Hand-over note, visit to a drinks distributor

They store pallets in lanes 20 to 40 deep and lose time driving trucks into them. They want a pallet shuttle: a low, radio-controlled cart that runs along a lane under the pallets, lifts one, carries it in or out and sets it down. A forklift moves the cart between lanes. Expect 100 a year, at a middle price.

- Payload 1,500 kg; the cart itself at most 300 kg.
- At least 1 m/s empty; lift or lower within 3 s.
- 16 hours on a charge. Their chargers are 48 V. One person changes the battery, so at most 30 kg.
- Our rail section is fixed: running ledges 55 mm wide, 940 mm apart at their inner edges, with lips 45 mm down; webs 1,050 mm apart; pallets rest 175 mm above the ledges.
- Steel pallets, 1,180 mm across the lane and 1,000 mm along it, on two runners with flats 88 mm wide, centred 515 mm from the middle. Raise them at least 25 mm off the rails.
- Cart at most 1,250 mm long, and nothing more than 80 mm below the ledges.
- Their forks are 120 x 40 mm, 320 mm apart inside.
- Dry warehouse; grit and scraps of film fall from the pallets.
- People work at the lane's mouth. The cart must stop by hand from either end, and on touching someone. No finger may get under the raised lift from above or from the ends.
- A dead cart must come out with its pallet.
- Supply the first bays of lane too: at least 3 m of rail, with ends that halt the cart.

We are a small racking firm with welding, sheet metal, machining and coating. Outside suppliers cover castings, forgings, mouldings, rubber, gears, heat treatment, grinding, electronics and drives.

## Design

**A slot 220 mm high**

From the rail lips' lower edge to a stored pallet there are 45 + 175 = 220 mm. With its lift down the cart stands 205 mm above that edge, so it passes 15 mm under the pallets. A 45 mm stroke then raises a pallet 30 mm off the rails.

At the brief's limits the gross mass is 1,800 kg, or 1,800 x 9.81 / 4 = 4.4 kN a wheel with the pallet centred. The lift carries the pallet and some 35 kg of its own: 15.1 kN. A start at 0.5 m/s² asks 900 N, plus perhaps 400 N of rolling resistance, an estimate.

**Lift only where the runners are**

One platform across the cart would be simple. But the 752 mm between the runners' zones would add 752 x 1,040 x 6.35 mm of steel, 39 kg, and bury the battery. I use two separate decks, each 134 mm wide. Of each deck's rubber strip, 39 mm lies under a runner, right over the lift blocks. The battery then lifts out through a hatch between the decks.

For the lifting force I weigh four hydraulic cylinders. At 3.8 kN each and 160 bar, an 18 mm bore would do, and they fit. But an off-centre pallet needs flow dividers to stay level, a seal that creeps lets the pallet sink, and oil drips on goods. Cranks stay level by geometry. Four cranks of 23 mm throw sit on two cross shafts, timed by a 10B chain. Each carries a track roller in a level slot under a deck, so the decks are pulled down as well as pushed up. Four ground posts in bronze bushes keep the decks upright.

The worst crank torque is 15.1 kN x 0.023 m = 347 N m. A 2.4 N m servo through 100:1 and a 22/44 spur pair gives 2.4 x 200 x 0.88 = 422 N m. The pinion sees 347 / 0.066 / cos 20° = 5.6 kN, so the reducer has taper rollers rated 9 kN. Its output carries about 347 / 2 = 174 N m of its 230. The timing chain passes half the torque at a 53 mm radius, 3.3 kN. The crank pin, 17 mm thick and loaded 10.5 mm from its root, bends at 82 MPa, not counting the notch at its sharp root. The motor's spring brake holds 3.2 x 200 = 640 N m, so the pallet stays up without power.

**Grip on four wheels**

Driving one axle saves a chain. But at the drive's peak of 2.3 kN, two wheels with half the weight need a friction of 0.26, doubtful on dusty zinc. Four wheels need 0.13. So one chain runs from the motor to the rear axle and another on to the front one.

The 3.2 N m travel servo through 16:1 gives about 46 N m, or 770 N at the 120 mm wheels. The 1.3 kN start is over that rating for about two seconds and under the peak. Top speed is 3,000 / 16 x π x 0.12 / 60 = 1.18 m/s; I rate it 1.1. The chain pulls 2.6 kN at peak, against 4 kN allowed on the reducer's shaft, but the peak torque of 138 N m is over the reducer's rated 110, so it is kept for emergency stops. The reducer sits on a slide, and a jack screw takes that pull.

The ledge's flat is 40 mm wide between its bends, so the treads are 44 mm wide and cover it. They are 10 mm of cast polyurethane on turned steel hubs, which spares the zinc. I expect a squeeze of 7 to 8%. Four guide wheels run 2 mm clear of the lips, with cones below that lead the cart in.

Each axle is one ground bar of 34.9 mm. The wheel's middle lies 60.5 mm outside the bearing's, so the moment is 267 N m, and the stress at the key seats is about 76 MPa. The bar slopes 0.44° in its bearings. Bought self-aligning flange units swivel 2°, so neither that slope nor the weldment's accuracy matters. The same unit carries the lift shafts: eight alike.

**A weldment that doesn't have to be exact**

At 100 carts a year, tooled castings or pressings won't pay. The chassis is laser-cut and folded S235, welded in a jig and powder coated. The side plates are 9.5 mm thick; their bearing seats are milled while they are loose. Two turned stays dowel the milled motor wall to its side plate, and so set the gears' centres. Shims beside the end panels' lugs take up what welding leaves.

The other families follow their work. Pinion and gear are hobbed 16MnCr5 with hardened teeth. Lift blocks and posts are C45, hardened where they run. Chain shoes are milled acetal. Bumpers are moulded EPDM, a simple shape, and one mould serves all four. The electrical plates are aluminium, to spread heat. Motors, reducers, bearings, chains, sensors, drives and battery are bought.

The lane has five frames. Each has two folded uprights, a square-tube tie and two laser-cut seats that carry the rails. For this short length the rails are punched and folded from 4.76 mm galvanised strip.

**Hands, film and dead carts**

A folded apron on each deck closes the room under it along the inner edge and at both ends, with gaps of 3 mm. Skirts screen the outer sides, with arches for the wheels, but leave them open below. Bearings and rollers are sealed.

Each end has a stop button and two air-filled bumpers. They, and a switch at the hatch, open two stop loops to a safety relay. Laser sensors range the lane's end stops and slow the cart to 0.1 m/s, so two rubber buffers share only ½ x 1,800 x 0.1² = 9 J.

Under each end are a towing pin and a socket that takes 24 V to release the travel brake.

All cables lie on the chassis, so none flexes as the cart works. Of those that cross the shafts, most lie on trays and a few pass under the axles, and grommets take them through the cross members, clear of the chains.

**Building and opening it**

The floor's sensors and sockets, the guide wheels and the post guides go into the coated chassis first, then the lift gearmotor, the loose gear and the bearing units. The four shafts slide through from the left, and their keys are pushed into the hubs. The travel motor, chains, wheels and cranks follow, then electrics, end panels and decks. Battery and cover come last. In service the cover comes off between the decks, and with a deck off, side windows open to the chains and gears.

**Check against the brief**

- Payload 1,500 kg: to be tested. The drives worked out above carry it when it is centred. The axles' key seats and the crank pins' roots need a fatigue sum with their notches; the lift shafts, the gear teeth, the rail ledge's local bending and an off-centre pallet still need a load test.
- Cart at most 300 kg: estimates run from 250 to 276 kg; to be weighed.
- Speed: met by calculation, 1.1 m/s empty.
- Lift within 3 s: met by calculation. The cranks turn 157° at 15 rpm in 1.7 s, about 2 s with ramps.
- 16 hours: to be tested. 48 V x 60 Ah = 2,880 Wh allows a mean draw of 180 W. The controls may take 24 V x 4 A = 96 W of it, and the loaded cart needs 400 N x 1.1 m/s = 440 W to roll, so it can do that for under a fifth of the time. The buyer must tell us the trips an hour; many would need a larger battery.
- 48 V, battery at most 30 kg: met in weight, 25 kg, and in nominal voltage. The lithium pack charges at 58 V; whether their chargers suit it has to be asked.
- Rails and pallets: met in size, missed in centring. The lift is 30 mm, less perhaps 2 mm of give under load. A runner bears on only 24 mm of a rail's flat and nothing centres it, so the forklift must place pallets within about 20 mm. Guides at the mouth must centre them, or one may drop off its rail; their strength against a truck and their room for a carried pallet have to be worked out.
- Length: met, 1,100 mm over the bumpers.
- Depth below the ledges: met, 64 mm at the fork ribs. The cart therefore can't stand or run on a floor by its wheels.
- Forks: met, but tight. They have 17 mm to each rib, and only 11 mm of drop before they touch the lane's tie. The cart has to be lifted over the end stops at the mouth, so the first pallet place must be empty.
- Grit and film: to be tested.
- Stop by hand from either end: met.
- Stop on touch: to be tested on the bumpers, missed above, below and beside them. Two bumpers of 195 mm would cover only 390 of 1,020 mm of each end. Two of 468 mm meet in the middle and cover 936; they stop 9 mm short of the lane's end stops. At (2.3 + 0.4) / 1.8 = 1.5 m/s² the loaded cart needs 0.4 m to stop from 1.1 m/s, so it creeps up to the mouth wherever people there can reach it, which costs about 10 s a trip. It still leaves at full speed and could drag a hand along; a slow start has to be worked out. From 0.1 m/s it stops in 0.1² / (2 x 1.5) = 0.003 m, and runs 5 mm more if the switches take 0.05 s; the bumpers give 11 mm. Whether they feel a light touch at that speed is to be tested. A hand on the panel above them isn't felt, nor one on the 53 mm below them or the 41 mm at each side. Pads there, clear of the buttons, the end sensors' beams and the lane's buffers, have to be worked out.
- Fingers: missed beside the rails. The 15 mm between a deck and the rail's web lets a finger down to the wheel arches, and one can reach in from the ends over the ledges. Each skirt needs a lip toward the web, where the rail screws must then sit flush, and each end panel a plate over the ledge with a window for the end sensor; their clearances have to be worked out. Elsewhere met, with gaps of 3 mm along the edges and just under 6 mm at the aprons' corners. At full lift the aprons overlap the cover and the ears by only 2 mm, so the stroke must be set with care.
- Dead cart with pallet: missed deep in a lane; near the mouth to be tested, at an estimated 0.4 kN of pull. Someone must reach the cart's end to plug in. Deep in a lane that is unsafe, so a second cart must bring in hook and plug; the coupling has to be worked out. With 0.06 kN for its own rolling, an empty cart of 250 kg needs a friction of (0.4 + 0.06) / 2.45 = 0.19 to tow, so its grip on dusty rails is to be tested.
- Lane: met, 3.57 m of rail. Halting at the ends is to be tested at creep and missed at full speed; the buffers are meant for creep speed, not for a cart at 1.1 m/s. Its ½ x 1,800 x 1.1² = 1,089 J needs longer buffers, stronger stops and stronger ears on the cart, and shortens the run.
- Radio: to be tested. The cart has a receiver and an aerial, but must hear through some 40 m of lane under steel pallets; the hand control isn't in the model yet.
- Price: not costed.

Two more trade-offs are mine. On its brake alone the loaded cart needs about a metre to stop, counting no rolling resistance, so the slowing at the mouth begins that much before anyone's reach. With 0.85 m for an arm that is about 1.9 m from the stops, and sensors for 2 m would hardly do. The end sensors see 3 m, and slow the cart from 2 m. And the lift drive's current limit holds a jammed lift to 18 kN at mid stroke, but only to 18 / sin 8.2° = 126 kN at the bottom, which would bend the crank pins at some 680 MPa. The limit must therefore fall with the cranks' angle toward both ends. A limit of 29 kN would put 29 x 23 / 2 = 334 N m on a reducer rated 230, and 667 / 0.066 / cos 20° = 10.8 kN on output bearings rated 9. At 18 kN they carry 18 x 23 / 2 = 207 N m and 414 / 0.066 / cos 20° = 6.7 kN, and 18 kN still lifts the 15.1.

**Not yet safe at the lane's mouth**

The model that follows doesn't have what is still to be worked out: the pads above, below and beside the bumpers, the guards beside the rails, the pallet guides, the coupling for a dead cart, the slow start, the hand control, the lift limit that follows the cranks, and buffers, stops and ears for full speed. All of them hold up its release.

design.py (build123d, millimetres) builds the pieces and their assembly, and ends with product, the parts list, where each made piece names the folder of its shop programs. Its other words: bodies: what moves as one, the first standing still; joins: how the copies of a body hold; joints: a tree, each at 0 in the pose drawn; stops: copies that meet at the end of a range; loops: pins that close a linkage; couples: gears, screws, belts and cables; cables: drawn only; order: each copy with the way it comes from, and how far; show: about six seconds of the product at work; along: threaded on before the wire is fixed; carries: the load of its use; yearly: how many are made in a year; spec: the ratings, loads, sizes and flows of such a product; drives: what moves each axis; tools: tool points with their payload; unit: two parts of one bought reducer or screw. Part 1 of 4:

FILE: design.py
"""Two-way radio pallet shuttle for 1,500 kg, standing in the first bays of its rack lane.

x runs across the lane, y along it, z up. The cart's heights count from the lower edge of its end panels.
"""
import functools
import math

from build123d import *


# ---------------------------------------------------------------- stock and standard sizes
T_COVER, T_SHEET, T_UPRIGHT, T_WEB, T_PLATE, T_SIDE, T_SLIDE = 1.9, 3.04, 3.42, 4.76, 6.35, 9.53, 12.7
CLEARANCE = {3: 3.4, 4: 4.5, 5: 5.5, 6: 6.6, 8: 9, 10: 11, 12: 13.5}
PITCH = {3: 0.5, 4: 0.7, 5: 0.8, 6: 1, 8: 1.25, 10: 1.5}
CSK_D = {8: 18, 10: 22.8}  # ISO 10642
WASHER = {6: (6.4, 12, 1.6), 10: (10.5, 20, 2)}  # ISO 7089
LEAD_IN, SLOT_M6, CLINCH_M5, SENSOR_HOLE = 0.5, 7, 6.4, 18.4
PIN_D, PIN_L = 6, 20  # ISO 8752

# ---------------------------------------------------------------- lane
LEDGE_X, LEDGE_Z, LEDGE_W = 470, 435, 55
RAIL_H = 175  # from the ledge up to the pallets
RAIL_LIP = 45  # down from the ledge; the guide wheels run on it
RAIL_TOP_W, RAIL_BACK_LIP, RAIL_R = 50, 30, 5
T_RAIL = T_WEB  # bears a wheel of 4.3 kN on its ledge
MOUTH_Y, FRAME_PITCH = -3000, 830
LANE_END_Y = 570  # the lane is cut short behind the first pallet
UPRIGHT_X, UPRIGHT_W, UPRIGHT_DEEP = 705, 90, 70
UPRIGHT_H = 1000  # the rack's upper levels and their braces are left off
SLOT_PITCH, SLOT_COLUMNS, SLOT_L, SLOT_W = 50, (-22.5, 22.5), 26, 9
FOOT_L, FOOT_W, ANCHOR_X, ANCHOR_D = 150, 100, 60, 13  # the floor anchors are left off
SEAT_BOTTOM, SEAT_EAR_TOP, SEAT_EAR_BOTTOM = -150, 98, -60
SEAT_FLANGE_L, SEAT_FLANGE_W = 81, 50.8
SEAT_ROWS = (-32, 18, 68)
BEAM_SIZE, BEAM_WALL, TIE_L = 50.8, 2, 1310
SIDE_BEAM_Z = 603
CLEAT_T, CLEAT_H, CLEAT_L, CLEAT_Z, CLEAT_HOLES = 12.7, 22.225, 60, 150, (-15, 15)
STOP_X0, STOP_X1, STOP_X2, STOP_Z0, STOP_Z1, STOP_Z2 = 8, 60, 98, -40, 110, 165
STOP_HOLES = ((26, -17), (76, -17), (76, 126))
BUFFER_D, BUFFER_L, BUFFER_X, BUFFER_Z = 25, 20, 27, 85  # takes the loaded cart at its creep speed of 0.1 m/s
RAIL_L = LANE_END_Y - MOUTH_Y
FRAMES = [*[(MOUTH_Y + k * FRAME_PITCH, 1) for k in range(4)], (LANE_END_Y, -1)]  # outer face, and the way it is built
CLEAT_Y = T_PLATE + CLEAT_L / 2
SEAT_TOP, SEAT_SHOULDER = RAIL_H - T_RAIL - 0.5, LEDGE_W + RAIL_TOP_W + 3
SIDE_BEAM_L = FRAME_PITCH - T_UPRIGHT - 2 * T_SIDE
PALLET_W, PALLET_L, PALLET_DECK_H, RUNNER_X, RUNNER_W, RUNNER_NECK, RUNNER_H = 1180, 1000, 42, 515, 104, 64, 62

# ---------------------------------------------------------------- end panel and its fittings
CART_Z = LEDGE_Z - RAIL_LIP
HALF_W, SIDE_X, CART_H, BODY_H = 510, 458, 205, 188
PALLET_GAP = RAIL_LIP + RAIL_H - CART_H  # the lowered cart passes 15 under a stored pallet
SLANT_LOW, SLANT_HIGH, EAR_X, EAR_FOOT_X = 48, 108, 375, 366
FACE_Y = 530  # half the cart's length
PANEL_FLANGE, RELIEF = 55, 4
BUMPER_L, BUMPER_H, BUMPER_X, BUMPER_Z = 468, 50, 235, 78  # the two meet in the middle, and pass between the lane's end stops
BUMPER_DEEP, BUMPER_WALL, BUMPER_R, BUMPER_SCREWS = 20, 4, 7, (-170, 170)
ROW_Z, RUN_LAMP_X, KEY_SWITCH_X, STOP_X, GAUGE_X, LASER_X = 148, -125, -67, -10, 84, 164
RUN_BEZEL_D, RUN_LENS_D, KEY_BEZEL_D, STOP_GUARD_D, STOP_CAP_D = 52, 30, 20, 64, 38
KEY_BEZEL_H, KEY_CYLINDER_D, KEY_SLOT = 6, 12, (1.5, 7)
GAUGE_WINDOW, LASER_WINDOW, LENS_X, LENS_D = (45, 16), (52, 34), 12, 15
FITTING_DEEP, SHELF_W, SHELF_DEEP, SHELF_DROP, INSTRUMENT_HOLES = 42, 64, 45, 20, (-16, 16)
LASER_TILT = 9  # the beam meets the edge of a stored pallet's deck from 1,110 to 850 ahead
EYE_X, EYE_IN = 270, 33  # pallet sensors in the panel's top flange
GAP_EYE_X, GAP_EYE_TILT, GAP_EYE_SUNK, GAP_WINDOW = -200, 30, 14, 30  # sees that edge 20 ahead of the panel, and sets the gap between pallets
SHORT_EYE_HEAD, SHORT_EYE_L, EYE_BRACKET_W = 12, 34, 30
END_EYE_X, END_EYE_Y, END_EYE_Z, END_EYE_SCREWS = 496, 494, 76, (18, 32)  # look at the lane's end stops
END_LEAD_Y, END_LEAD_HOLE = 441, 20  # passes the lead's M12 plug, 15 over its nut
LUG_T, LUG_DEEP, LUG_END, LUG_ZS = 12.7, 25.4, 10, (62, 145)
LUG_GAP, SHIM_W = T_SHEET, 22  # shims fill this gap beside each lug, so the two weldments may differ by 6 in width
BACK_Y = FACE_Y - T_SHEET
FLANGE_X = EAR_FOOT_X - RELIEF
LASER_BACK = (SHELF_DROP + T_SHEET) * math.sin(math.radians(LASER_TILT))
LUG_Y, LUG_Z, LUG_L = BACK_Y - LUG_DEEP / 2, sum(LUG_ZS) / 2, LUG_ZS[1] - LUG_ZS[0] + 2 * LUG_END

# ---------------------------------------------------------------- chassis
RIB_W, RIB_H, RIB_L, RIB_X = 6.35, 19.05, 880, 140  # fork limit ribs; they stand between the forks
PAD_W, PAD_L, PAD_T, PAD_X = 250, 1000, 3, 278  # fork zones; they lie lower than the end panels
PAN_LIP = 30
RESCUE_D, RESCUE_Y, RESCUE_WINDOW, RESCUE_HOOD = 15.875, 340, 64, (104, 72, 36)
RESCUE_SOCKET_AT, RESCUE_SOCKET_DEEP = (90, -325), 36  # under each end, within an arm's reach of the panel
MEMBER_Y, MEMBER_FLANGE, MEMBER_FLANGE_X, MEMBER_R = 293, 33, 360, 5
WAY_XS, WAY_Z, WAY_L, WAY_H = (-280, 165), 153, 140, 30  # cable ways
CHAIN_WINDOW = (28, 40)
SEAM_BREAK = (12, 64)  # the webs stand back from the side plates here, and their 4 mm fillets end 5 short of the bearing flanges
WALL_X, WALL_TOP, WALL_HOLE = 346, 180, 66  # the wall that carries both reducers
STAYS, STAY_D, STAY_SPIGOT = [(-140, 30), (-38, 126)], 22.225, (12, 8)
SERVICE_Y, SERVICE_W, SERVICE_SCREWS = 121, 92, (-57, 57)  # windows to the reducers' screws
WALL_RIB_Y, GUSSET, GUSSET_TIP = -72, (42, 30), 8
CABLE_TRAY_W, CABLE_TRAY_END, CABLE_TRAY_TOP, TIE_SLOT, TIE_PITCH = 92, 270, 135, (16, 5), 40  # roofs over the four shafts
BRIDGE_W = 38
TIE_EYE_AT = (-90, -325)  # looks down and counts the lane's ties
APRON_X, APRON_Y, APRON_GAP = 372, 524, 3  # the decks' aprons pass the cover, the guards and the ears with a gap that takes no finger
APRON_Z, APRON_END_Z = 143, 158  # raised, their lower edges stay under the cover's and the ears' tops
APRON_ROOF_X, APRON_ROOF_Y, APRON_SCREW_X, APRON_END_SCREW = 408, 498, 392, (480, 508)
COVER_X, COVER_Y, COVER_XS = APRON_X - APRON_GAP, 524, (-340, -115, 115, 340)  # lifts out between the decks
GUARD_YS, GUARD_THREAD, GUARD_DRILL = (-390, -130, 130, 390), 8, 11
HATCH_X, HATCH_L, HATCH_W, HATCH_LAP = -93, 456, 356, 11
PULL, PULL_Y, PULL_HOLES = (90, 40, 18), -108, (-53, 53)
HINGE_XS, HINGE_RISE, HINGE_L, HINGE_HOLES, HINGE_REACH = (-160, 0, 160), 6.5, 44, (-13, 13), 20
LATCH_Y, AERIAL_AT = -158, (-150, 455)
INTERLOCK, INTERLOCK_X, INTERLOCK_GAP, INTERLOCK_HOLES, INTERLOCK_BACK = (36, 26, 12), -250, 4, (-11, 11), 17  # the hatch's safety switch and its magnet
SIDE_IN = SIDE_X - T_SIDE
FLOOR_Z = T_SHEET
COVER_TOP = BODY_H + T_COVER
MEMBER_SCREW_Y, PANEL_SCREW_Y, GUARD_SCREW_X = MEMBER_Y + 22, FACE_Y - 25, SIDE_X - T_SIDE / 2
HINGE_Y, HINGE_Z = HATCH_W / 2 + HATCH_LAP + 3, COVER_TOP + HINGE_RISE
GUARD_X, GUARD_Y = APRON_X + T_COVER + APRON_GAP, APRON_Y - T_COVER - APRON_GAP
INTERLOCK_Y = -HATCH_W / 2 - 1  # the switch's face
MAGNET_Y = INTERLOCK_Y + INTERLOCK_GAP

# ---------------------------------------------------------------- shafts and bearings
WHEEL_D, WHEEL_W, WHEEL_X, TREAD_T, TREAD_R = 120, 44, 476, 10, 1  # the tread covers the ledge's flat, 40 wide; 4.3 kN squeeze it by 7%
RIM_GROOVES, RIM_GROOVE_W, RIM_GROOVE_DEEP = (8, 20, 32), 4, 1.5
WHEEL_SOCKET, WHEEL_WEB, HUB_DISH_D = 30, 8, 80
CHAIN_08B = dict(pitch=12.7, roller=8.51, inside=7.75, plate=11.8, width=17, tooth=7.2, teeth=26)  # ISO 606
CHAIN_10B = dict(pitch=15.875, roller=10.16, inside=9.65, plate=14.7, width=19.6, tooth=9.1, teeth=21)  # ISO 606
IDLER = {**CHAIN_08B, "teeth": 16}
AXLE_LINKS, MOTOR_LINKS, TIMING_LINKS = 142, 64, 78
AXLE_Y, LIFT_Y = 367, 14 * CHAIN_10B["pitch"]  # whole pitches in the timing chain's taut run keep the cranks in step
SHAFT_D, SHAFT_PLAY, AXLE_END, LIFT_SHAFT_END, END_THREAD, END_DRILL = 34.925, 0.045, 498, 468, 18, 23
BEARING_6202 = (15, 35, 11)
HOUSING_D, HOUSING_PILOT, HOUSING_FLANGE_D, HOUSING_FLANGE, HOUSING_PCD = 90, 10, 135, 9, 110  # flange unit SBFC207
HOUSING_BOSS_D, HOUSING_DEEP, HOUSING_MOUTH_D, HOUSING_HOLE, OUTER_RING_W = 84, 26, 70, 14, 17
RING_D, RING_W, RING_DEEP, RING_SCREW_IN, RING_SCREW_ANGLES = 47, 32, 34.5, 4, (-33, 33)  # its inner ring
HUB_D, HUB_L, MOTOR_HUB = 62, 25, (50, 33)
HUB_KEY, CRANK_KEY, GEAR_KEY = [(10, 8, length, 5) for length in (28, 20, 56)]  # DIN 6885 B: width, height, length, seat
PINION_KEY, SPROCKET_KEY = (10, 8, 40, 5), (8, 7, 36, 4)  # DIN 6885 A
SOCKET_KEYWAY_R = 4
GUIDE_BORE = BEARING_6202[1] - 0.02  # bearing seat N7
END_WASHER_D = 40
SHOE_L, SHOE_H, SHOE_W, SHOE_R, SHOE_HOLES, SHOE_THREAD, SHOE_DRILL = 50, 32, 50, 60, (-14, 14), 21, 25
AXLE_SHOE_Y, IDLER_Z, IDLER_SLOT = 140, 46.5, (42, 86)  # the idler rises between two shoes and takes up 28 of the axle chain, over two pitches
IDLER_FOOT_D, IDLER_THREAD, IDLER_DRILL = 34, 21, 25
TIMING_SHOE_Z, TIMING_SHOE_SLOT = 122.8, (98, 126)  # this shoe sinks and takes up 16 of the timing chain
SHAFT_Z = RAIL_LIP + WHEEL_D / 2
RING_X = SIDE_IN - RING_DEEP
CHAIN_X = RING_X - HUB_L - CHAIN_08B["tooth"] / 2
TIMING_X = RING_X - CHAIN_10B["tooth"] / 2
HUB_KEY_X = RING_X - 2 - HUB_KEY[2] / 2
CHAIN_REACH = SIDE_IN - TIMING_X  # from the wall that carries a shoe to its chain
BRIDGE_X = CHAIN_X - CHAIN_REACH

# ---------------------------------------------------------------- guide wheels
GUIDE_D, GUIDE_W, GUIDE_TREAD_T, GUIDE_GAP, GUIDE_Y = 60, 20, 6, 2, 455
GUIDE_Z, GUIDE_CONE_D = 16, 38  # the tread runs on the lip's flat, which reaches up to 35; the cone under it leads the cart in
GUIDE_BLOCK, GUIDE_BLOCK_Z, GUIDE_BLOCK_HOLES, GUIDE_SHANK_D = (25.4, 57, 22.225), 40, (-18, 18), 12
GUIDE_X = LEDGE_X - GUIDE_GAP - GUIDE_D / 2
GUIDE_WASHER, GUIDE_THREAD, GUIDE_DRILL = (6.4, 17, 3), 10, 13  # DIN 7349 M6
GUIDE_FLOOR = 4  # the bearing's seat above the wheel's underside
GUIDE_COLLAR = GUIDE_BLOCK_Z - GUIDE_Z - GUIDE_FLOOR - BEARING_6202[2]

# ---------------------------------------------------------------- lift
THROW, STROKE = 23, 45  # the cranks stop just short of both dead centres
MODULE, PINION_TEETH, GEAR_TEETH, BACKLASH, GEAR_W, PINION_W, PINION_L, PINION_HUB_D = 3, 22, 44, 0.2, 30, 34, 46, 50
GEAR_X, GEAR_HUB_L, GEAR_SCREW_IN = 378, 34, 23  # the deck's apron sinks between the gear and the motor wall
WEB_D, WEB_X, WEB_T, CRANK_PIN_L, CRANK_SOCKET = 72, 467, 11, 24, 21
ROLLER = (17, 40, 21)  # NATR17
BLOCK_T, BLOCK_W, BLOCK_X, BLOCK_HOLES, BLOCK_PINS, TRACK_L, TRACK_PLAY = 15.875, 114.3, 488.5, (-42, 0, 42), (-21, 21), 92, 0.3
BLOCK_BOTTOM = 52  # 10 under the track, so the cranks pull the decks down as well
DECK_X, DECK_L, SKIRT_Z, ARCH_R = 376, 1040, 58, 64
STRIP_W, STRIP_L, STRIP_T = 84, 980, 5  # load strips, out to the decks' edges; 39 of each lies under a runner
POST_X, POST_Y, POST_D, POST_L, POST_HOLES, POST_FLOAT = 418, 468, 25, 128, (-20, 20), 3
POST_FLANGE_D, POST_FLANGE, POST_FLATS = 58, 10, 38
POST_BLOCK, POST_BLOCK_TOP, POST_BLOCK_HOLES, POST_BLOCK_PIN_Y = (57.15, 63.5, 62), 176, (38, 38), 24
BUSH_D, BUSH_L, BUSH_FLANGE_D, BUSH_FLANGE = 32, 22, 37, 3
BUSH_PRESS, POST_PLAY = 0.07, 0.3  # pressed in, the bush closes by a quarter of this play
SWITCH_ZS, SWITCH_GAP, SWITCH_L, SWITCH_BRACKET_X, SWITCH_BRACKET_W = (70, 103), 2, 50, 384, 32
CRANK_START = 360 / GEAR_TEETH  # one tooth past bottom dead centre
PIN_Y, PIN_Z = -THROW * math.sin(math.radians(CRANK_START)), SHAFT_Z - THROW * math.cos(math.radians(CRANK_START))
DECK_TOP = CART_H - STRIP_T
DECK_UNDER = DECK_TOP - T_PLATE
LIFT_MOTOR_Y = -LIFT_Y + MODULE * (PINION_TEETH + GEAR_TEETH) / 2
STRIP_X = HALF_W - STRIP_W / 2
GEAR_L = GEAR_W + GEAR_HUB_L
GEAR_KEY_X = GEAR_X + GEAR_W - GEAR_L / 2
PINION_X = GEAR_X - (PINION_W - GEAR_W) / 2
ROLLER_X = WEB_X + WEB_T
TRACK_Z = PIN_Z - TRACK_PLAY / 2
POST_BLOCK_Z = POST_BLOCK_TOP - POST_BLOCK[2] / 2

# ---------------------------------------------------------------- bought drives
SERVO_SIZE, SERVO_PILOT, SERVO_PCD, SERVO_SHAFT, SERVO_FLANGE, ROTOR_D = 80, 70, 90, 19, 10, 44  # 80 mm servo flange
TRAVEL_STATOR_L, LIFT_STATOR_L, BRAKE_L, ENCODER_L = 120, 105, 35, 25
SLIDE_X, TRAVEL_MOTOR_Y = WALL_X + T_SIDE, AXLE_Y - (MOTOR_LINKS - CHAIN_08B["teeth"]) * CHAIN_08B["pitch"] / 2
TRAVEL_REDUCER = dict(face=SLIDE_X, d=90, length=110, pilot=68, pcd=80, thread=6, shaft=24, ratio=16, key=SPROCKET_KEY,
                      shoulder=CHAIN_X - CHAIN_08B["tooth"] / 2 - SLIDE_X, seat=MOTOR_HUB[1] + CHAIN_08B["tooth"])
LIFT_REDUCER = dict(face=WALL_X, d=120, length=130, pilot=90, pcd=108, thread=8, shaft=32, ratio=100, key=PINION_KEY,
                    shoulder=PINION_X - WALL_X, seat=PINION_L - 0.5)
SLIDE, SLIDE_HOLES, SLIDE_RELIEF = (164, 114), (140, 90), 46
TENSION, SLOTS_Y = 8, TRAVEL_MOTOR_Y - 5  # the motor slide moves this far each way from the middle of its slots
JACK_X, JACK_Y, JACK_Z, JACK_L, JACK_ARM_W = 362.5, 281, 134, 35, 20  # the jack screw's tip
MOTOR_PLUG_Z, MOTOR_PLUG_REACH, POWER_PLUG_BACK = 52, 26, 45

# ---------------------------------------------------------------- electrics
BATTERY, BATTERY_X, TRAY_H = (340, 340, 150), -130, 35
BATTERY_CORNER, BATTERY_KEY_AT, BATTERY_KEY_D, BATTERY_KEY_H = 40, -158, 15.875, 60  # the pack seats only with its cut corner at the key
BATTERY_PLUG, BATTERY_PLUG_AT = (48, 37, 16), (34, 124)
HANDLE_X, HANDLE, HANDLE_BAR, HANDLE_WELL = 110, (20, 140, 30), 10, (80, 120, 20)  # 40 x 120 under each bar for a gloved hand
BEARER, T_MOUNT, MOUNT_W, MOUNT_SCREW_Y, MOUNT_Y = (19.05, 128, 12.7), T_WEB, 128, 55, 455
MOUNTS = {"front": (0, -MOUNT_Y, 750, 245), "rear": (0, MOUNT_Y, 750, 245), "middle": (192, 5, 286, 135)}  # centre, length, bearers
EAR, EAR_T = 6, 3  # every unit's mounting ears
SOCKETS = [(x, y) for y in (-24, 0, 24) for x in range(-50, 51, 20)]
DRIVE_PLUGS = {"encoder": (-72, 26), "bus": (-46, 26), "motor": (0, 26), "feed": (35, 26), "brake": (-62, 0), "second bus": (-15, 0), "release": (64, 0),
               "safe off": (60, -26)}
UNITS = {  # mounting plate, place, case, terminals on top
    "Controller": ("front", (-312, -MOUNT_Y), (100, 90, 56), {"radio": (-4, 32), "bus": (25, 0), "board": (25, -32)}),
    "Front junction": ("front", (0, -MOUNT_Y), (130, 76, 24), dict(enumerate(SOCKETS))),
    "Lift drive": ("front", (185, -MOUNT_Y), (170, 96, 46), DRIVE_PLUGS),
    "Safety relay": ("front", (332, -MOUNT_Y), (58, 96, 50),
                     {"contactor": (-14, 30), "rear loop": (14, 30), "front loop": (-14, 0), "travel": (14, 0), "lift": (-14, -26), "board": (14, -34)}),
    "Rear junction": ("rear", (0, MOUNT_Y), (130, 76, 24), {k: (-x, -y) for k, (x, y) in enumerate(SOCKETS)}),
    "Travel drive": ("rear", (185, MOUNT_Y), (170, 96, 46), {"rear limits": (-72, 26), "front limits": (-40, 26), **{name: (x, -y) for name, (x, y) in DRIVE_PLUGS.items()}}),
    "Converter": ("rear", (-296, MOUNT_Y), (130, 76, 32), {"out": (-38, -18), "minus": (45, -18), "plus": (15, -18)}),
    "Receiver": ("rear", (-150, MOUNT_Y), (80, 64, 28), {"aerial": (0, 0), "out": (-24, -18)}),
    "Fuse": ("middle", (118, 40), (84, 30, 26), {"in": (30, 0), "out": (-30, 0)}),
    "Isolator": ("middle", (118, -18), (84, 54, 44), {"in": (-32, -14), "out": (32, -14)}),
    "Terminal block": ("middle", (209, 5), (44, 96, 30),
                       {"lift": (11, -36), "travel": (11, 36), "converter": (-11, 17), "plus": (11, 0), "minus": (-11, -8), "precharge": (11, 18)}),
    "Contactor": ("middle", (282, 5), (50, 62, 58), {"in": (0, -20), "out": (0, 20), "coil": (-15, 0), "tap": (15, -20)}),
    "Control fuse": ("middle", (283, -45), (50, 18, 22), {"in": (16, 0), "precharge": (0, 0), "converter": (-16, 0)}),
    "Precharge module": ("middle", (283, 53), (50, 26, 22), {"in": (16, 0), "coil": (0, 0), "out": (-16, 0)}),
}
TERMINAL_H, HEADER_H = 12, 10
BOARD, BOARD_AT, STANDOFF = (140, 90, 1.6), (-165, -MOUNT_Y), 10
BOARD_HOLES = [(x, y) for x in (-65, 0, 65) for y in (-40, 40)]
BOARD_PLUGS = {"J1": (-48.5, 36, 4), "J2": (34, -36, 8), "J3": (34, 36, 8), "J4": (-32, -36, 10), "J5": (-14, 36, 4), "J6": (-30, 36, 2)}  # place and poles
MOUNT_Z = FLOOR_Z + BEARER[2]
UNIT_Z = MOUNT_Z + T_MOUNT
BOARD_Z = MOUNT_Z + STANDOFF
BATTERY_Z = FLOOR_Z + T_COVER

BASE = (Align.CENTER, Align.CENTER, Align.MIN)
HANG = (Align.CENTER, Align.CENTER, Align.MAX)
SIDES = (-1, 1)


# ================================================================ sketches that several pieces share
def folded(points, thickness, radius):
    """Section of a folded sheet. One skin follows the points; the metal lies to their right."""
    skin = [Vector(*p) for p in points]
    ways = [(b - a).normalized() for a, b in zip(skin, skin[1:])]
    rights = [Vector(w.Y, -w.X) * thickness for w in ways]
    other = [skin[0] + rights[0], *(p + (a + b) / (1 + a.dot(b) / thickness ** 2) for p, a, b in zip(skin[1:], rights, rights[1:])), skin[-1] + rights[-1]]
    with BuildSketch() as section:
        with BuildLine():
            Polyline(*skin, *reversed(other), close=True)
        make_face()
        for k, (a, b) in enumerate(zip(ways, ways[1:]), 1):
            inner, outer = (skin[k], other[k]) if a.cross(b).Z > 0 else (other[k], skin[k])
            fillet(section.vertices().sort_by_distance(inner)[0], radius)
            fillet(section.vertices().sort_by_distance(outer)[0], radius + thickness)
    return section.sketch


def chamfered(profile):
    """Corners (radius, z) of a turned profile of rows (diameter, z) or (diameter, z, chamfer)."""
    corners, points = [Vector(row[0] / 2, row[1]) for row in profile], []
    for k, (row, corner) in enumerate(zip(profile, corners)):
        towards = (corners[k - 1], corners[(k + 1) % len(corners)])
        points += [corner + (p - corner).normalized() * row[2] for p in towards] if len(row) > 2 else [corner]
    return [(p.X, p.Y) for p in points]


def half_section(profile):
    with BuildSketch(Plane.XZ) as section:
        Polygon(*chamfered(profile)[::-1], align=None)
    return section.sketch


def ring_section(bore, outside, z0, z1):
    return half_section([(bore, z1), (outside, z1), (outside, z0), (bore, z0)])


def mirrored(half):
    return [*half, *((-x, y) for x, y in reversed(half))]


def gear_outline(teeth):
    """Involute teeth, 20 degrees, with a tooth on the x axis; the hob leaves a larger root fillet on fewer teeth."""
    pitch_r, pressure = MODULE * teeth / 2, math.radians(20)
    base_r, tip_r, root_r, root_fillet = pitch_r * math.cos(pressure), pitch_r + MODULE, pitch_r - 1.25 * MODULE, (0.2 + 4.4 / teeth) * MODULE
    involute = lambda angle: math.tan(angle) - angle
    half = lambda r: (math.pi * MODULE - 2 * BACKLASH) / (4 * pitch_r) + involute(pressure) - involute(math.acos(min(base_r / r, 1)))
    polar = lambda r, angle: (r * math.cos(angle), r * math.sin(angle))
    radii = [root_r + root_fillet + (tip_r - root_r - root_fillet) * k / 5 for k in range(6)]
    with BuildSketch() as outline:
        with BuildLine():
            for k in range(teeth):
                middle, step = 2 * math.pi * k / teeth, 2 * math.pi / teeth
                rising, falling, following = ([polar(r, at + way * half(r)) for r in radii] for at, way in ((middle, -1), (middle, 1), (middle + step, -1)))
                Spline(*rising)
                ThreePointArc(rising[-1], polar(tip_r, middle), falling[-1])
                Spline(*falling)
                floor = [polar(root_r, middle + step / 2 + way * (step / 2 - half(radii[0]) - root_fillet / root_r)) for way in SIDES]
                RadiusArc(falling[0], floor[0], 1.15 * root_fillet)
                Line(*floor)
                RadiusArc(floor[1], following[0], 1.15 * root_fillet)
        make_face()
    return outline.sketch


def pitch_radius(chain):
    return chain["pitch"] / (2 * math.sin(math.pi / chain["teeth"]))


def keyway(bore, key):
    """The keyway of a hub, on the x axis."""
    with BuildSketch() as slot:
        Rectangle(keyway_depth(bore, key), key[0], align=(Align.MIN, Align.CENTER))
    return slot.sketch


def keyway_depth(bore, key):
    return bore / 2 + key[1] - key[3] + 0.3


def socket_keyway():
    """The keyway of a blind socket, on the x axis; it is deeper than the key by the cutter's radius."""
    with BuildSketch() as slot:
        RectangleRounded(keyway_depth(SHAFT_D, HUB_KEY) + SOCKET_KEYWAY_R, HUB_KEY[0], SOCKET_KEYWAY_R, align=(Align.MIN, Align.CENTER))
    return slot.sketch


def key_seat(shaft_d, key, z, length=None):
    """The floor of a shaft's key seat, facing +x."""
    with BuildSketch(Plane.YZ.offset(shaft_d / 2 - key[3])) as seat:
        with Locations((0, z)):
            SlotOverall(length or key[2], key[0], rotation=90)
    return seat.sketch


def upright_slot(ends, width):
    with BuildSketch() as slot:
        with Locations((0, sum(ends) / 2)):
            SlotCenterToCenter(ends[1] - ends[0], width, rotation=90)
    return slot.sketch


def square_pattern(pcd):
    return [(sx * pcd / 8 ** 0.5, sy * pcd / 8 ** 0.5) for sx in SIDES for sy in SIDES]


# ================================================================ lane
def make_right_rail():
    """Stepped rail."""
    back = LEDGE_W + RAIL_TOP_W
    skin = [(0, -RAIL_LIP), (0, 0), (LEDGE_W, 0), (LEDGE_W, RAIL_H), (back, RAIL_H), (back, RAIL_H - RAIL_BACK_LIP)]
    with BuildPart() as rail:
        extrude(Plane.XZ * folded(skin, T_RAIL, RAIL_R), amount=RAIL_L, dir=(0, 1, 0))
        with BuildSketch(Plane.YZ.offset(LEDGE_W)):
            with Locations(*[(y + way * CLEAT_Y + hole - MOUTH_Y, CLEAT_Z) for y, way in FRAMES for hole in CLEAT_HOLES]):
                Circle(CLEARANCE[10] / 2)
        extrude(amount=T_RAIL, mode=Mode.SUBTRACT)
    return rail.part


def make_left_rail():
    with BuildPart() as rail:
        add(mirror(make_right_rail(), Plane.YZ, mode=Mode.PRIVATE))
    return rail.part


def make_rail_seat():
    """Carries the rail's ledge, backs its top flange under a pallet, and bolts to the upright."""
    web, top, back, nose = LEDGE_W + T_RAIL, SEAT_TOP, LEDGE_W + RAIL_TOP_W, T_RAIL + 0.5
    inner, outer = UPRIGHT_X - LEDGE_X - UPRIGHT_W / 2, UPRIGHT_X - LEDGE_X + UPRIGHT_W / 2
    notch, inside, corner = RAIL_H - RAIL_BACK_LIP - 3, back - T_RAIL - 2, RAIL_R
    with BuildPart() as seat:
        with BuildSketch():
            Polygon((nose, SEAT_BOTTOM), (inner, SEAT_BOTTOM), (outer, SEAT_EAR_BOTTOM), (outer, SEAT_EAR_TOP), (inner, SEAT_EAR_TOP),
                    (inner, top), (SEAT_SHOULDER, top), (SEAT_SHOULDER, notch), (inside, notch), (inside, top - corner),
                    (inside - corner, top), (web + corner, top), (web, top - corner), (web, -T_RAIL),
                    (nose + corner, -T_RAIL), (nose, -T_RAIL - corner), align=None)
        extrude(amount=T_PLATE)
        with Locations(*[(UPRIGHT_X - LEDGE_X + x, y) for x in SLOT_COLUMNS for y in SEAT_ROWS], *STOP_HOLES):
            Hole(CLEARANCE[10] / 2)
    return seat.part


def make_seat_flange():
    """Stiffens the seat's top edge between the rail and the upright."""
    with BuildPart() as flange:
        Box(SEAT_FLANGE_L, SEAT_FLANGE_W, T_PLATE, align=(Align.CENTER, Align.MIN, Align.MAX))
    return flange.part


def make_rail_cleat():
    with BuildPart() as cleat:  # takes the rail's screws
        Box(CLEAT_L, CLEAT_H, CLEAT_T, align=BASE)
        with Locations(*[(x, 0) for x in CLEAT_HOLES]):
            Hole(8 / 2)
    return cleat.part


def make_end_stop():
    with BuildPart() as stop:
        with BuildSketch() as outline:
            Polygon((STOP_X0, STOP_Z0), (STOP_X2, STOP_Z0), (STOP_X2, STOP_Z2), (STOP_X1, STOP_Z2), (STOP_X1, STOP_Z1), (STOP_X0, STOP_Z1), align=None)
            fillet(outline.vertices(), 5)
        extrude(amount=T_PLATE)
        with Locations(*STOP_HOLES):
            Hole(CLEARANCE[10] / 2)
    return stop.part


def make_stop_buffer():
    with BuildPart() as buffer:
        Cylinder(BUFFER_D / 2, BUFFER_L, align=BASE)
        fillet(buffer.edges().group_by(Axis.Z)[-1], 2)
    return buffer.part


def box_tube(length):
    with BuildPart() as tube:
        with BuildSketch():
            RectangleRounded(BEAM_SIZE, BEAM_SIZE, 2 * BEAM_WALL)
            RectangleRounded(BEAM_SIZE - 2 * BEAM_WALL, BEAM_SIZE - 2 * BEAM_WALL, BEAM_WALL, mode=Mode.SUBTRACT)
        extrude(amount=length / 2, both=True)
    return tube.part


def make_lane_tie():
    return box_tube(TIE_L)


def make_side_beam():
    return box_tube(SIDE_BEAM_L)


def make_beam_cap():
    with BuildPart() as cap:
        with BuildSketch():
            RectangleRounded(BEAM_SIZE + 10, BEAM_SIZE + 10, 5)
        extrude(amount=T_SIDE)
        Hole(8 / 2)
    return cap.part


def make_upright():
    half, bolts = UPRIGHT_W / 2, [LEDGE_Z + row - T_PLATE for row in SEAT_ROWS]
    beam, height = SIDE_BEAM_Z - T_PLATE, UPRIGHT_H - T_PLATE
    rows = [bolts[0] + k * SLOT_PITCH for k in range(-7, 12) if not 0 <= k < len(bolts)]
    with BuildPart() as upright:
        extrude(folded([(half, UPRIGHT_DEEP), (half, 0), (-half, 0), (-half, UPRIGHT_DEEP)], T_UPRIGHT, T_UPRIGHT), amount=height, dir=(0, 0, 1))
        with BuildSketch(Plane.XZ):
            with Locations(*[(x, z) for x in SLOT_COLUMNS for z in rows]):
                SlotOverall(SLOT_L, SLOT_W, rotation=90)
            with Locations(*[(x, z) for x in SLOT_COLUMNS for z in bolts]):
                Circle(CLEARANCE[10] / 2)
            with Locations((0, beam)):
                Circle(CLEARANCE[8] / 2)
        extrude(amount=-T_UPRIGHT, mode=Mode.SUBTRACT)
    return upright.part


def make_foot_plate():
    with BuildPart() as foot:
        with BuildSketch():
            RectangleRounded(FOOT_L, FOOT_W, 5)
        extrude(amount=T_PLATE)
        with Locations((-ANCHOR_X, 0), (ANCHOR_X, 0)):
            Hole(ANCHOR_D / 2)
    return foot.part


def make_pallet():
    """The load: a flat steel deck on two hollow runners."""
    half, neck, waist, wall = RUNNER_W / 2, RUNNER_NECK / 2, RUNNER_H / 2, 4
    with BuildPart() as pallet:
        with Locations((0, 0, RUNNER_H)):
            Box(PALLET_W, PALLET_L, PALLET_DECK_H, align=BASE)
        with Locations((0, 0, RUNNER_H)):
            with GridLocations(0, PALLET_L / 4, 1, 4):
                Box(PALLET_W - 2 * wall, PALLET_L / 4 - 2 * wall, PALLET_DECK_H - wall, align=BASE, mode=Mode.SUBTRACT)
        with BuildSketch(Plane.XZ):
            with Locations((-RUNNER_X, 0), (RUNNER_X, 0)):
                Polygon(*mirrored([(half - 8, 0), (half, 8), (half, waist - 4), (neck, waist + 10), (neck, RUNNER_H)]), align=None)
                Polygon(*mirrored([(half - 10, wall), (half - wall, 10), (half - wall, waist - 6), (neck - wall, waist + 8), (neck - wall, RUNNER_H)]), align=None, mode=Mode.SUBTRACT)
        extrude(amount=PALLET_L / 2, both=True)
    return pallet.part


# ================================================================ welded chassis
def make_side_plate():
    with BuildPart() as plate:
        with BuildSketch():
            Rectangle(2 * BACK_Y, BODY_H, align=(Align.CENTER, Align.MIN))
            with Locations(*[(s * SERVICE_Y, SHAFT_Z) for s in SIDES]):
                RectangleRounded(SERVICE_W, SERVICE_W, 8, mode=Mode.SUBTRACT)
            with Locations(*[(s * GUIDE_Y, 0) for s in SIDES]):
                RectangleRounded(GUIDE_D + 4, 2 * (GUIDE_BLOCK_Z - 1), 5, mode=Mode.SUBTRACT)
            with Locations(*[(y, 0) for y in SHOE_HOLES]):
                add(upright_slot(TIMING_SHOE_SLOT, SLOT_M6), mode=Mode.SUBTRACT)
            with Locations(*[(s * BACK_Y, BODY_H) for s in SIDES]):  # the apron's ends sink here
                RectangleRounded(2 * (BACK_Y - GUARD_Y), 2 * (BODY_H - APRON_END_Z + APRON_GAP), 3, mode=Mode.SUBTRACT)
        extrude(amount=T_SIDE)
        with Locations(*[(y, SHAFT_Z) for y in (-AXLE_Y, -LIFT_Y, LIFT_Y, AXLE_Y)]):
            Hole(HOUSING_D / 2)
            with Locations(*square_pattern(HOUSING_PCD)):
                Hole(CLEARANCE[12] / 2)
        with Locations(*STAYS):
            Hole(STAY_SPIGOT[0] / 2)
        with Locations(*[Location((y, BODY_H, T_SIDE / 2), (-90, 0, 0)) for y in GUARD_YS]):
            Hole(4 / 2, GUARD_THREAD)
            Hole(3.3 / 2, GUARD_DRILL)
        for places, d in (([*POST_BLOCK_SCREWS, *GUIDE_BLOCK_SCREWS, *LUG_SCREWS], CLEARANCE[8]), (POST_BLOCK_PINS, PIN_D),
                          ([*BRACKET_SCREWS, *((SERVICE_Y, SHAFT_Z + z) for z in SERVICE_SCREWS)], 5), ([(END_LEAD_Y, END_EYE_Z)], END_LEAD_HOLE)):
            with Locations(*[(s * y, z) for s in SIDES for y, z in places]):
                Hole(d / 2)
    return plate.part


def make_service_cover():
    with BuildPart() as cover:  # guards the chains and gears behind a window
        with BuildSketch():
            RectangleRounded(2 * SERVICE_SCREWS[1] + 20, SERVICE_W, 5)
        extrude(amount=T_COVER)
        with Locations(*[(z, 0) for z in SERVICE_SCREWS]):
            Hole(CLEARANCE[5] / 2)
    return cover.part


POST_BLOCK_SCREWS = [(POST_Y + a * POST_BLOCK_HOLES[0] / 2, POST_BLOCK_Z + b * POST_BLOCK_HOLES[1] / 2) for a in SIDES for b in SIDES]
POST_BLOCK_PINS = [(POST_Y + s * POST_BLOCK_PIN_Y, POST_BLOCK_Z) for s in SIDES]
BRACKET_SCREWS = [(END_EYE_Y - y, END_EYE_Z) for y in END_EYE_SCREWS]
GUIDE_BLOCK_SCREWS = [(GUIDE_Y + y, GUIDE_BLOCK_Z + GUIDE_BLOCK[2] / 2 + 2) for y in GUIDE_BLOCK_HOLES]
LUG_SCREWS = [(LUG_Y, z) for z in LUG_ZS]


def make_belly_pan():
    end = BACK_Y - 1
    with BuildPart() as pan:
        extrude(Plane.YZ * folded([(end, PAN_LIP), (end, 0), (-end, 0), (-end, PAN_LIP)], T_SHEET, T_SHEET), amount=SIDE_IN, both=True)
        with BuildSketch():
            with Locations(*[(0, s * RESCUE_Y) for s in SIDES]):
                RectangleRounded(RESCUE_WINDOW, RESCUE_WINDOW, 8)
            with Locations(*[(s * TIE_EYE_AT[0], s * TIE_EYE_AT[1]) for s in SIDES]):
                Circle(SENSOR_HOLE / 2)
            with Locations(*[(s * RESCUE_SOCKET_AT[0], s * RESCUE_SOCKET_AT[1]) for s in SIDES]):
                Circle(22.4 / 2)
            with GridLocations(2 * SIDE_IN, 2 * GUIDE_Y, 2, 2):
                RectangleRounded(2 * (SIDE_IN - GUIDE_X) + GUIDE_D + 4, GUIDE_D + 4, 16)
        extrude(amount=T_SHEET, mode=Mode.SUBTRACT)
    return pan.part


def cross_member(way):
    """Web on y = 0, its top flange pointing along way; open for the chains, the aprons and the cables.

    Each end is welded to its side plate in two runs, above and below the break.
    """
    height, start = BODY_H - FLOOR_Z, BODY_H - FLOOR_Z - T_WEB - MEMBER_R
    skin = [(0, start - 10), (0, height), (way * MEMBER_FLANGE, height)][::way]
    face = Plane.XZ.offset(-T_WEB if way > 0 else 0)
    inner, outer = APRON_X - RELIEF, CHAIN_X + CHAIN_WINDOW[0] / 2
    with BuildPart() as member:
        with BuildSketch(face):
            Polygon(*mirrored([(SIDE_IN - 10, 0), (SIDE_IN, 10), (SIDE_IN, start - 6), (MEMBER_FLANGE_X, start - 6), (MEMBER_FLANGE_X, start)]), align=None)
        extrude(amount=T_WEB)
        extrude(Plane.YZ * folded(skin, T_WEB, MEMBER_R), amount=MEMBER_FLANGE_X, both=True)
        with BuildSketch(face):
            with Locations(*[(x, WAY_Z - FLOOR_Z) for x in WAY_XS]):
                SlotOverall(WAY_L, WAY_H)
            with Locations(*[(s * CHAIN_X, SHAFT_Z - FLOOR_Z - pitch_radius(CHAIN_08B)) for s in SIDES]):
                RectangleRounded(*CHAIN_WINDOW, 5)
            with Locations(*[(s * (inner + outer) / 2, APRON_Z - RELIEF - FLOOR_Z) for s in SIDES]):
                RectangleRounded(outer - inner, CHAIN_WINDOW[1], 5, align=(Align.CENTER, Align.MIN))
            with Locations(*[(s * SIDE_IN, SHAFT_Z - FLOOR_Z) for s in SIDES]):
                RectangleRounded(2 * SEAM_BREAK[0], SEAM_BREAK[1], 6)
            if way > 0:
                with Locations((JACK_X, JACK_Z - FLOOR_Z)):
                    Circle(8 / 2)
        extrude(amount=T_WEB, mode=Mode.SUBTRACT)
        with Locations(*[(x, way * (MEMBER_SCREW_Y - MEMBER_Y), height) for x in COVER_XS]):
            Hole(5 / 2, T_WEB)
    return member.part


def make_front_cross_member():
    return cross_member(-1)


def make_rear_cross_member():
    return cross_member(1)


def make_motor_wall():
    """The lift reducer sits in its bore; the travel reducer drops into its notch."""
    notch = TRAVEL_REDUCER["d"] + 2
    with BuildPart() as wall:
        with BuildSketch():
            with Locations((0, FLOOR_Z)):
                Rectangle(2 * MEMBER_Y, WALL_TOP - FLOOR_Z, align=(Align.CENTER, Align.MIN))
            with Locations((SLOTS_Y, SHAFT_Z)):
                SlotCenterToCenter(2 * TENSION, notch, mode=Mode.SUBTRACT)
                Rectangle(notch, WALL_TOP, align=(Align.CENTER, Align.MIN), mode=Mode.SUBTRACT)
                with GridLocations(*SLIDE_HOLES, 2, 2):
                    SlotCenterToCenter(2 * TENSION, CLEARANCE[10], mode=Mode.SUBTRACT)
        extrude(amount=T_SIDE)
        with Locations(*[(s * LIFT_Y, SHAFT_Z) for s in SIDES]):
            Hole(WALL_HOLE / 2)
        with Locations(*STAYS):
            Hole(STAY_SPIGOT[0] / 2)
        with Locations((LIFT_MOTOR_Y, SHAFT_Z)):
            Hole(LIFT_REDUCER["pilot"] / 2)
            with Locations(*square_pattern(LIFT_REDUCER["pcd"])):
                Hole(CLEARANCE[LIFT_REDUCER["thread"]] / 2)
    return wall.part


STAY_L = SIDE_IN - SLIDE_X
STAY_END = [(0, STAY_L / 2 + STAY_SPIGOT[1]), (STAY_SPIGOT[0] - 0.04, STAY_L / 2 + STAY_SPIGOT[1], 1), (STAY_SPIGOT[0] - 0.04, STAY_L / 2), (STAY_D, STAY_L / 2, LEAD_IN)]
STAY_PROFILE = [*STAY_END, *((d, -z, *edge) for d, z, *edge in reversed(STAY_END))]


def make_wall_stay():
    """Two of them dowel the machined wall to the machined side plate for welding, and so set the gears' centres."""
    with BuildPart() as stay:
        revolve(half_section(STAY_PROFILE), Axis.Z)
    return stay.part


def make_motor_slide():
    """Carries the travel reducer by its pilot. The jack screw bears on its arm and takes the chain's pull."""
    with BuildPart() as slide:
        with BuildSketch():
            RectangleRounded(*SLIDE, 6)
            with Locations((0, JACK_Z - SHAFT_Z)):
                RectangleRounded(JACK_Y - TRAVEL_MOTOR_Y, JACK_ARM_W, 3, align=(Align.MIN, Align.CENTER))
            with Locations((LIFT_Y - TRAVEL_MOTOR_Y, 0)):
                Circle(SLIDE_RELIEF / 2, mode=Mode.SUBTRACT)
        extrude(amount=T_SLIDE)
        Hole(TRAVEL_REDUCER["pilot"] / 2)
        with Locations(*square_pattern(TRAVEL_REDUCER["pcd"])):
            Hole(CLEARANCE[TRAVEL_REDUCER["thread"]] / 2)
        with GridLocations(*SLIDE_HOLES, 2, 2):
            Hole(10 / 2)
    return slide.part


def make_wall_rib():
    """Ties the motor wall to the side plate, so that the pinion stays square to its gear."""
    with BuildPart() as rib:
        with BuildSketch() as outline:
            Rectangle(SIDE_IN - WALL_X - T_SIDE, APRON_Z - RELIEF - FLOOR_Z, align=(Align.MIN, Align.MIN))
            chamfer(outline.vertices().group_by(Axis.Y)[0], 10)
        extrude(amount=T_WEB)
    return rib.part


def make_ear_gusset():
    """Backs the end panel's ear where it meets the lane's buffer."""
    with BuildPart() as gusset:
        with BuildSketch():
            Polygon((0, 0), (GUSSET[0], 0), (GUSSET[0], GUSSET_TIP), (GUSSET_TIP, GUSSET[1]), (0, GUSSET[1]), align=None)
        extrude(amount=T_PLATE)
    return gusset.part


def make_cable_bridge():
    """An angle, its back on x = 0: the cables lie on its flange, and its web carries the axle chain's shoes and idler."""
    skin = [(0, FLOOR_Z), (0, CABLE_TRAY_TOP), (BRIDGE_W, CABLE_TRAY_TOP)]
    with BuildPart() as bridge:
        extrude(Plane.XZ * folded(skin, T_WEB, MEMBER_R), amount=MEMBER_Y - CABLE_TRAY_W, both=True)
        with BuildSketch(Plane.YZ):
            add(upright_slot(IDLER_SLOT, CLEARANCE[10]))
            with Locations(*[(s * AXLE_SHOE_Y + y, AXLE_SHOE_Z) for s in SIDES for y in SHOE_HOLES]):
                Circle(CLEARANCE[6] / 2)
        extrude(amount=T_WEB, mode=Mode.SUBTRACT)
    return bridge.part


CABLE_TRAY_L = CABLE_TRAY_END + BRIDGE_X - T_WEB


def make_cable_tray():
    """Lies between a shaft and the cables that cross it. The ties that hold them in its slots are left off"""
    with BuildPart() as tray:
        with BuildSketch():
            RectangleRounded(CABLE_TRAY_L, CABLE_TRAY_W, 4)
            with GridLocations(TIE_PITCH, 0, int(CABLE_TRAY_L / TIE_PITCH), 1):
                SlotOverall(*TIE_SLOT, rotation=90, mode=Mode.SUBTRACT)
        extrude(amount=-T_SHEET)
    return tray.part


def make_switch_bracket():
    """Its two switches see the foot of a lift post: both when it is down, neither when it is up."""
    with BuildPart() as bracket:
        with BuildSketch() as outline:
            with Locations((0, FLOOR_Z)):
                Rectangle(SWITCH_BRACKET_W, SWITCH_ZS[1] + SWITCH_BRACKET_W / 2 - FLOOR_Z, align=(Align.CENTER, Align.MIN))
            fillet(outline.vertices().group_by(Axis.Y)[-1], 6)
        extrude(amount=T_WEB)
        with Locations(*[(0, z) for z in SWITCH_ZS]):
            Hole(12.5 / 2)
    return bracket.part


def make_end_sensor_bracket():
    """Screwed to the side plate, which is x = 0; the sensor's leg lies behind y = 0."""
    reach, foot = END_EYE_X - SIDE_X, END_EYE_SCREWS[1] + 8
    with BuildPart() as bracket:
        extrude(folded([(0, -foot), (0, 0), (reach + EYE_BRACKET_W / 2, 0)], T_SHEET, T_SHEET), amount=EYE_BRACKET_W / 2, both=True)
        with Locations(Location((reach, 0, 0), (90, 0, 0))):
            Hole(SENSOR_HOLE / 2)
        with Locations(*[Location((0, -y, 0), (0, 90, 0)) for y in END_EYE_SCREWS]):
            Hole(CLEARANCE[5] / 2)
    return bracket.part


def make_fork_rib():
    with BuildPart() as rib:
        Box(RIB_W, RIB_L, RIB_H, align=HANG)
    return rib.part


def make_fork_pad():
    with BuildPart() as pad:
        with BuildSketch():
            RectangleRounded(PAD_W, PAD_L, 30)
        extrude(amount=PAD_T)
    return pad.part


def make_rescue_pin():
    with BuildPart() as pin:  # takes a towing hook from below
        Cylinder(RESCUE_D / 2, RESCUE_HOOD[0] - 2 * T_COVER)
    return pin.part


def folded_tray(length, width, height):
    """Outside sizes; its four sides are folded up, and stop short of the corners."""
    with BuildPart() as tray:
        for plane, half, side in ((Plane.XZ, length / 2, width), (Plane.YZ, width / 2, length)):
            section = folded([(half, height), (half, 0), (-half, 0), (-half, height)], T_COVER, T_COVER)
            extrude(plane * section, amount=side / 2 - T_COVER - RELIEF, both=True)
    return tray.part


def make_rescue_hood():
    return folded_tray(*RESCUE_HOOD)  # shuts the towing window off from the chains


def make_battery_tray():
    return folded_tray(*(size + 2 * (2 + T_COVER) for size in BATTERY[:2]), TRAY_H)


def make_battery_key():
    with BuildPart() as key:
        Cylinder(BATTERY_KEY_D / 2, BATTERY_KEY_H, align=BASE)
    return key.part


def make_plate_bearer():
    with BuildPart() as bearer:
        Box(*BEARER, align=BASE)
        with Locations(*[(0, s * MOUNT_SCREW_Y) for s in SIDES]):
            Hole(5 / 2)
    return bearer.part

# ================================================================ end panels and covers
def make_end_panel():
    """The face lies on y = 0. Its ears hide the ends of the lift decks."""
    start = BODY_H - 2 * T_SHEET
    half = [(SIDE_X, 0), (SIDE_X, SLANT_LOW), (HALF_W, SLANT_HIGH), (HALF_W, CART_H), (EAR_X, CART_H), (EAR_FOOT_X, BODY_H),
            (EAR_FOOT_X, start - RELIEF), (FLANGE_X, start - RELIEF), (FLANGE_X, start)]
    with BuildPart() as panel:
        with BuildSketch(Plane.XZ) as outline:
            Polygon(*mirrored(half), align=None)
            fillet(outline.vertices().filter_by(lambda v: abs(v.X) >= EAR_X), 4)
        extrude(amount=-T_SHEET)
        extrude(Plane.YZ * folded([(0, start - RELIEF), (0, BODY_H), (PANEL_FLANGE, BODY_H)], T_SHEET, T_SHEET), amount=FLANGE_X, both=True)
        with BuildSketch(Plane.XZ):
            for x, thread in ((RUN_LAMP_X, 22), (KEY_SWITCH_X, 16), (STOP_X, 22)):  # IEC 60947-5-1 panel holes
                with Locations((x, ROW_Z)):
                    Circle(thread / 2 + 0.2)
            for x, window, room in ((GAUGE_X, GAUGE_WINDOW, 1), (LASER_X, LASER_WINDOW, 3.5)):
                with Locations((x, ROW_Z)):
                    RectangleRounded(window[0] + 1, window[1] + room, 3)
            with Locations(*[(s * BUMPER_X, BUMPER_Z) for s in SIDES]):
                Circle(CLEARANCE[10] / 2)
                with Locations(*[(x, 0) for x in BUMPER_SCREWS]):
                    Circle(CLEARANCE[5] / 2)
        extrude(amount=-T_SHEET, mode=Mode.SUBTRACT)
        with Locations(*[(s * EYE_X, EYE_IN, BODY_H) for s in SIDES]):
            Hole(SENSOR_HOLE / 2, T_SHEET)
        with Locations((GAP_EYE_X, EYE_IN, BODY_H)):
            Hole(GAP_WINDOW / 2, T_SHEET)
        with Locations(*[(x, FACE_Y - PANEL_SCREW_Y, BODY_H) for x in COVER_XS]):
            Hole(CLINCH_M5 / 2, T_SHEET)
    return panel.part


def make_panel_lug():
    """A jig holds it by its holes while it is welded, on its inner side and its ends."""
    with BuildPart() as lug:
        Box(LUG_L, LUG_DEEP, LUG_T, align=BASE)
        with Locations(*[(z - LUG_Z, 0) for z in LUG_ZS]):
            Hole(8 / 2)
    return lug.part


def make_lug_shim():
    """Drops astride the lug's two loose screws."""
    with BuildPart() as shim:
        with BuildSketch():
            RectangleRounded(LUG_L, SHIM_W, 2)
            with Locations((-LUG_END - CLEARANCE[8], 0)):
                SlotCenterToCenter(LUG_L + 2 * CLEARANCE[8], CLEARANCE[8], mode=Mode.SUBTRACT)
        extrude(amount=LUG_GAP)
    return shim.part


def make_instrument_shelf():
    with BuildPart() as shelf:
        with BuildSketch() as outline:
            Rectangle(SHELF_W, SHELF_DEEP, align=(Align.CENTER, Align.MIN))
            fillet(outline.vertices().group_by(Axis.Y)[-1], 6)
        extrude(amount=T_SHEET)
        with Locations(*[(x, FITTING_DEEP / 2) for x in INSTRUMENT_HOLES]):
            Hole(CLEARANCE[4] / 2)
    return shelf.part


def make_gap_sensor_shelf():
    """Slopes down to the back of the end panel; the sensor stands on the z axis."""
    tilt = math.radians(GAP_EYE_TILT)
    reach = (EYE_IN - T_SHEET + GAP_EYE_SUNK * math.sin(tilt)) / math.cos(tilt)
    with BuildPart() as shelf:
        with BuildSketch() as outline:
            with Locations((0, -reach)):
                Rectangle(EYE_BRACKET_W, reach + EYE_BRACKET_W / 2, align=(Align.CENTER, Align.MIN))
            fillet(outline.vertices().group_by(Axis.Y)[-1], 6)
        extrude(amount=-T_SHEET)
        Hole(SENSOR_HOLE / 2)
    return shelf.part


def make_bumper():
    """A hollow rubber block; the backing strip closes its air chamber."""
    with BuildPart() as bumper:
        with BuildSketch():
            RectangleRounded(BUMPER_L, BUMPER_H, BUMPER_R)
        extrude(amount=BUMPER_DEEP)
        fillet(bumper.edges().group_by(Axis.Z)[-1], 5)
        with BuildSketch():
            RectangleRounded(BUMPER_L - 2 * BUMPER_WALL - 2, BUMPER_H - 2 * BUMPER_WALL - 2, 3)
        extrude(amount=BUMPER_DEEP - BUMPER_WALL, mode=Mode.SUBTRACT)
        with BuildSketch():
            RectangleRounded(BUMPER_L - 6, BUMPER_H - 6, BUMPER_R - 3)
        extrude(amount=T_WEB, mode=Mode.SUBTRACT)
    return bumper.part


def make_bumper_strip():
    with BuildPart() as strip:
        with BuildSketch():
            RectangleRounded(BUMPER_L - 6.2, BUMPER_H - 6.2, BUMPER_R - 3)
        extrude(amount=T_WEB)
        Hole(10 / 2)
        with Locations(*[(x, 0) for x in BUMPER_SCREWS]):
            Hole(5 / 2)
    return strip.part


COVER_SCREWS = [(x, s * y) for s in SIDES for y in (MEMBER_SCREW_Y, PANEL_SCREW_Y) for x in COVER_XS]
HINGE_SCREWS = [x + hole for x in HINGE_XS for hole in HINGE_HOLES]
INTERLOCK_SCREWS = [(INTERLOCK_X + x, INTERLOCK_Y - INTERLOCK_BACK) for x in INTERLOCK_HOLES]
MAGNET_SCREWS = [(INTERLOCK_X + x, MAGNET_Y + INTERLOCK_BACK) for x in INTERLOCK_HOLES]


def make_top_cover():
    with BuildPart() as cover:
        with BuildSketch():
            RectangleRounded(2 * COVER_X, 2 * COVER_Y, 4)
            with Locations((HATCH_X, 0)):
                RectangleRounded(HATCH_L, HATCH_W, 10, mode=Mode.SUBTRACT)
        extrude(amount=T_COVER)
        with Locations(*[(s * x, s * (EYE_IN - FACE_Y)) for s in SIDES for x in (-EYE_X, GAP_EYE_X, EYE_X)]):
            Hole(34 / 2)
        with Locations(AERIAL_AT):
            Hole(16.4 / 2)
        with Locations(*COVER_SCREWS):
            Hole(CLEARANCE[6] / 2)
        with Locations(*[(HATCH_X + x, HINGE_Y + HINGE_REACH) for x in HINGE_SCREWS], *INTERLOCK_SCREWS):
            Hole(CLEARANCE[4] / 2)
    return cover.part


def make_chain_guard():
    """Lies under a deck and stays on when the top cover comes off; its outer edge lies on x = 0."""
    with BuildPart() as guard:
        with BuildSketch():
            RectangleRounded(SIDE_X - GUARD_X, 2 * GUARD_Y, 4, align=(Align.MAX, Align.CENTER))
            with Locations(*[(POST_X - SIDE_X, s * POST_Y) for s in SIDES]):  # these openings turn the posts' flanges toward their screws
                RectangleRounded(POST_FLATS + 3, POST_FLANGE_D + 4, 8, mode=Mode.SUBTRACT)
        extrude(amount=T_COVER)
        with Locations(*[(GUARD_SCREW_X - SIDE_X, y) for y in GUARD_YS]):
            Hole(CLEARANCE[4] / 2)
    return guard.part


def make_battery_hatch():
    with BuildPart() as hatch:
        with BuildSketch():
            RectangleRounded(HATCH_L + 2 * HATCH_LAP, HATCH_W + 2 * HATCH_LAP, 14)
            with Locations((0, PULL_Y)):
                RectangleRounded(PULL[0] + 1, PULL[1] + 1, 5, mode=Mode.SUBTRACT)
        extrude(amount=T_COVER)
        with Locations((0, LATCH_Y)):
            Hole(22.4 / 2)
        with Locations(*[(x, HINGE_Y - HINGE_REACH) for x in HINGE_SCREWS], *[(x, PULL_Y) for x in PULL_HOLES], *[(x - HATCH_X, y) for x, y in MAGNET_SCREWS]):
            Hole(CLEARANCE[4] / 2)
    return hatch.part


# ================================================================ shafts, bearings and wheels
SHAFT_LEAD = (0.45, 3)  # a ground taper at each end: depth and length
CUTTER_RUN = HUB_KEY[0] / 2 + LEAD_IN  # a key seat's round end
# Key seats, from and to. Each inner one is long enough to lay its key beside the hub and push it in; the outer ones are open.
AXLE_SEATS = [(CHAIN_X - CHAIN_08B["tooth"] / 2 - HUB_KEY[2] - CUTTER_RUN, HUB_KEY_X + HUB_KEY[2] / 2 + CUTTER_RUN),
              (AXLE_END - HUB_KEY[2] - CUTTER_RUN, AXLE_END + CUTTER_RUN)]
